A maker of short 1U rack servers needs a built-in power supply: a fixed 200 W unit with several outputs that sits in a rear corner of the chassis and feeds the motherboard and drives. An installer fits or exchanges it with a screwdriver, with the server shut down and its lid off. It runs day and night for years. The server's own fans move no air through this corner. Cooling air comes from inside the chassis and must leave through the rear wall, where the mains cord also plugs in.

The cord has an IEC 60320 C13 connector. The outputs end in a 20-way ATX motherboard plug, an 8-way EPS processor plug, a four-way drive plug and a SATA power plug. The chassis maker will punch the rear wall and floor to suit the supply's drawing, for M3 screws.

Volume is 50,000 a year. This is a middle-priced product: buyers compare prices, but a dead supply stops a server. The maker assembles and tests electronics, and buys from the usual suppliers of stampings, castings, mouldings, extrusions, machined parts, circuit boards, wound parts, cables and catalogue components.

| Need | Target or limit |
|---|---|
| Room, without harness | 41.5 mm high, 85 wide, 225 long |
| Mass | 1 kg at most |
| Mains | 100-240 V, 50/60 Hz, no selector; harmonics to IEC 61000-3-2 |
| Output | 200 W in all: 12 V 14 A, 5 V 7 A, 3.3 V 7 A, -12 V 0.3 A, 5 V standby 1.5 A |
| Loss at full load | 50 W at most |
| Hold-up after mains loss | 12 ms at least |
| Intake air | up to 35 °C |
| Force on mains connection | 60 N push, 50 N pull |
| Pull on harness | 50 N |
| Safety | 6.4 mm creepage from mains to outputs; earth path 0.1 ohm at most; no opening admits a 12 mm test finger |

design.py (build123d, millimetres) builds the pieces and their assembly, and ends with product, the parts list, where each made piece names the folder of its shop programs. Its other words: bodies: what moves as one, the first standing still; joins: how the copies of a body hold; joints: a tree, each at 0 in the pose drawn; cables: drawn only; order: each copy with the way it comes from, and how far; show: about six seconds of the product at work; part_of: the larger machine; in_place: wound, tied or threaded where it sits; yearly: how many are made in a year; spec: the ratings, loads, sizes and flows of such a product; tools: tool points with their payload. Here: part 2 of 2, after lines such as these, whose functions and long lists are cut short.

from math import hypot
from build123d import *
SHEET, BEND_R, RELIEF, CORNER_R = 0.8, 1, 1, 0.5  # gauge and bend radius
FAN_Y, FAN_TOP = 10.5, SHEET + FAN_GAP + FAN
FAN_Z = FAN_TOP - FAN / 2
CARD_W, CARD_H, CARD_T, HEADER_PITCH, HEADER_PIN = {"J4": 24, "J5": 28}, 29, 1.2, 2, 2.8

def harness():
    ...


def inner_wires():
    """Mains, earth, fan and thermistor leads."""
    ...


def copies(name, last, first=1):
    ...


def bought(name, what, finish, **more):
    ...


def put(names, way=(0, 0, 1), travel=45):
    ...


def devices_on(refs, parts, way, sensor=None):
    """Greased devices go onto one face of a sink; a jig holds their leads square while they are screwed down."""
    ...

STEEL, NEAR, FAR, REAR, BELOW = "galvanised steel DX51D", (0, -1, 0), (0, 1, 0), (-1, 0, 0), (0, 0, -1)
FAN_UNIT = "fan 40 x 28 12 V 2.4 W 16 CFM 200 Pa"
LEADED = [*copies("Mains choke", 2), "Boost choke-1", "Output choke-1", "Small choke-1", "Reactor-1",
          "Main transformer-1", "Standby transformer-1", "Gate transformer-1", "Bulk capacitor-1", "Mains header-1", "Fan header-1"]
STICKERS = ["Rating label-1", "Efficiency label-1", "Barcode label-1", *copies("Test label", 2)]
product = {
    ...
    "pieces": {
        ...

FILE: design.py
        **bought("Main transformer", "ferrite transformer PQ32, 72:7:3 turns, starts at pins 1, 3 and 7, 3 W loss", "#d9b530 plastic", grams=75),
        **bought("Standby transformer", "flyback transformer EE16, 110:24:7 turns, starts at pins 2, 3 and 5", "#d9b530 plastic", grams=10),
        **bought("Gate transformer", "gate drive transformer EE10, 1:1, starts at pins 2 and 3", "#d9b530 plastic", grams=3),

        **bought("Bulk capacitor", "electrolytic capacitor 120 uF 450 V 22 x 25", "#1c2440 plastic", grams=15),
        **bought("Heat sensor", "PTC limit thermistor 100 C in a ring lug M3, with leads", "tin", material="copper"),
        **bought("Fan sensor", "NTC thermistor 1k in a ring lug M3, with leads", "tin", material="copper"),
        **bought("PWM header", f"right-angle pin header 2 x 6, 2.0 pitch, short pins of {HEADER_PIN}", "black plastic", grams=1),
        **bought("Supervisor header", f"right-angle pin header 2 x 8, 2.0 pitch, short pins of {HEADER_PIN}", "black plastic", grams=1),
        **bought("Fan sleeve", "insulating sleeve 2 x 0.5 wall, 600 V 105 C", "black plastic", material="PVC"),
        **bought("Terminal sleeve", "heat-shrink sleeve 6.4, 600 V 105 C", "black plastic", material="PVC"),
        **bought("Mains header", "VH wafer 2 ways, 7.92 pitch, 250 V 10 A", "#ece8da plastic", material="PA6 V0"),
        **bought("Mains plug", "VH plug 2 ways, 7.92 pitch, with crimp contacts", "#ece8da plastic", material="PA6 V0"),
        **bought("Fan header", "XH wafer 2 ways, 2.5 pitch", "#ece8da plastic", material="PA6 V0"),
        **bought("Fan plug", "XH plug 2 ways, 2.5 pitch, with crimp contacts", "#ece8da plastic", material="PA6 V0"),
        **bought("Fan frame", FAN_UNIT, "black plastic", material="PBT-GF30 V0", grams=30),
        **bought("Fan rotor", FAN_UNIT, "black plastic", material="PBT-GF30 V0", grams=12),
        **bought("Inlet", "snap-in mains inlet IEC 60320 C14 250 V 10 A", "black plastic", material="PA6 V0", grams=8),
        **bought("Bushing", "clamping strain-relief bushing for a 13 bundle, in a 16 notch", "black plastic", material="PA6 V0"),
        **bought("Main plug", "ATX plug 2 x 10, 4.2 pitch, with crimp contacts", "#ece8da plastic", material="PA6 V0"),
        **bought("Processor plug", "EPS plug 2 x 4, 4.2 pitch, with crimp contacts", "#ece8da plastic", material="PA6 V0"),
        **bought("Drive plug", "drive power plug 4 ways, 5.08 pitch, with crimp contacts", "#ece8da plastic", material="PA6 V0"),
        **bought("SATA plug", "SATA power plug 15 ways, with crimp contacts", "black plastic", material="PA6 V0"),
        **bought("Tie", "cable tie 3.5 x 100", "black plastic", material="PA6"), **bought("Fold tie", "cable tie 3.5 x 100", "black plastic", material="PA6"),
        **bought("Branch tie", "cable tie 2.5 x 80", "black plastic", material="PA6"), **bought("Loop tie", "cable tie 2.5 x 80", "#ece8da plastic", material="PA6"),
    },
    "bodies": {"case": ["Base-1"], "rotor": ["Fan rotor-1"]},
    "joins": [
        *[[part, "Main board-1", "solder"] for part in [*LEADED, *copies("MOSFET", 3), *copies("Rectifier", 4), "Boost diode-1", "Bridge-1"]],
        *[[f"{card} header-1", board, "solder"] for card in ("PWM", "Supervisor") for board in (f"{card} card-1", "Main board-1")],
        ["Inlet-1", "Fan panel-1", "snap"], ["Mains plug-1", "Mains header-1", "snap"], ["Fan plug-1", "Fan header-1", "snap"],
        *[[sleeve, "Inlet-1", "press"] for sleeve in copies("Terminal sleeve", 3)], ["Fan sleeve-1", "Liner-1", "glue"],
        *[[sticker, "Cover-1", "glue"] for sticker in [*STICKERS, "Roof film-1"]],
    ],
    "joints": [{"name": "fan", "type": "hinge", "on": "case", "moves": "rotor", "at": [SHEET, FAN_Y, FAN_Z], "axis": [1, 0, 0]}],
    "cables": harness() + inner_wires(),
    "order": [
        put("Base-1"), put("Liner-1"),
        {"group": "primary", "steps": [put("Primary sink-1"), *devices_on(("Q1", "D2", "Q2"), ["MOSFET-1", "Boost diode-1", "MOSFET-2"], FAR),
                                       *devices_on(("Q3", "D1"), ["MOSFET-3", "Bridge-1"], NEAR, "Heat sensor-1")]},
        {"group": "12 V", "steps": [put("Secondary sink-1"), *devices_on(("D3", "D4"), copies("Rectifier", 2), FAR, "Fan sensor-1")]},
        {"group": "5 V", "steps": [put("Secondary sink-2"), *devices_on(("D5", "D6"), copies("Rectifier", 4, 3), NEAR)]},
        {"group": "PWM", "steps": [put("PWM card-1"), put("PWM header-1", FAR, 10)]},
        {"group": "supervisor", "steps": [put("Supervisor card-1"), put("Supervisor header-1", FAR, 10)]},
        {"group": "board", "steps": [put("Main board-1"), put(LEADED), put("@PWM"), put("@supervisor"), put("@primary"), put("@12 V"), put("@5 V"),
                                     put(copies("Foot screw", 4), BELOW, 12), put(copies("Spacer", 4), BELOW, 12), put(copies("Board nut", 2))]},
        put("@board"), put(copies("Base screw", 8, 5), BELOW, 10),
        # The inlet is soldered to its three leads and sleeved on the bench; its earth lug is fixed while the rear end is still open
        {"group": "rear", "steps": [put("Fan panel-1"), put("Inlet-1", REAR, 30), put(copies("Terminal sleeve", 3), (1, 0, 0), 15),
                                    put(["Fan frame-1", "Fan rotor-1"], (1, 0, 0), 20), put(copies("Fan screw", 4), REAR, 15)]},
        put("Earth screw-1", NEAR, 12), put("Toothed washer-1", FAR, 12), put("Earth lug-1", FAR, 12), put("Earth nut-1", FAR, 12),
        put("@rear", REAR, 35), put(["Mains plug-1", "Fan plug-1"]), put("Fan sleeve-1"), put("Vent panel-1", (1, 0, 0), 25),
        put(["Base screw-1", "Base screw-3"], NEAR, 10), put(["Base screw-2", "Base screw-4"], FAR, 10),
        # The harness comes crimped to its plugs and is soldered in with the board; the bushing is split and shuts round it
        put("Bushing-1"), put(["Main plug-1", "Processor plug-1", "Drive plug-1", "SATA plug-1"]),
        {"put": [*copies("Tie", 2), "Fold tie-1", "Branch tie-1", *copies("Loop tie", 2)], "in_place": "tied"},
        {"group": "lid", "steps": [put("Cover-1"), put("Roof film-1", BELOW, 15)]},
        put("@lid"), put([*copies("Cover screw", 6, 5), *copies("Sink screw", 4)], travel=12),
        put(["Cover screw-1", "Cover screw-3"], NEAR, 10), put(["Cover screw-2", "Cover screw-4"], FAR, 10),
        put(STICKERS, travel=10),
    ],
    "show": [{"move": {"fan": 2880}, "seconds": 6, "steady": True}],
    "part_of": "1U rack server",
    "spec": {
        "size": [None, None, FAN_TOP], "volts": 230, "watts": 200, "grams": 840,  # it takes 100 to 240 V
        "mates": [["Inlet-1", "C14"], ["Fan frame-1", "fan 40"], ["Fan panel-1", "fan 40 seat"]],
        # Cord, plugs and chassis screws come off first, and the unit slides 3 mm along +x to draw the inlet out of the chassis wall
        "swap": {"pull": [0, 0, 1], "grip": "Cover-1", "tools": True},
        "air": {"in": [1, 0, 0], "watts": 35, "rise": 15},  # some air also enters by the side vents
        "loads": [{"on": "Inlet-1", "newtons": 60, "way": [1, 0, 0]}, {"on": "Inlet-1", "newtons": 50, "way": [-1, 0, 0]},
                  {"on": "Bushing-1", "newtons": 50, "way": [1, 0, 0]}],
    },
}
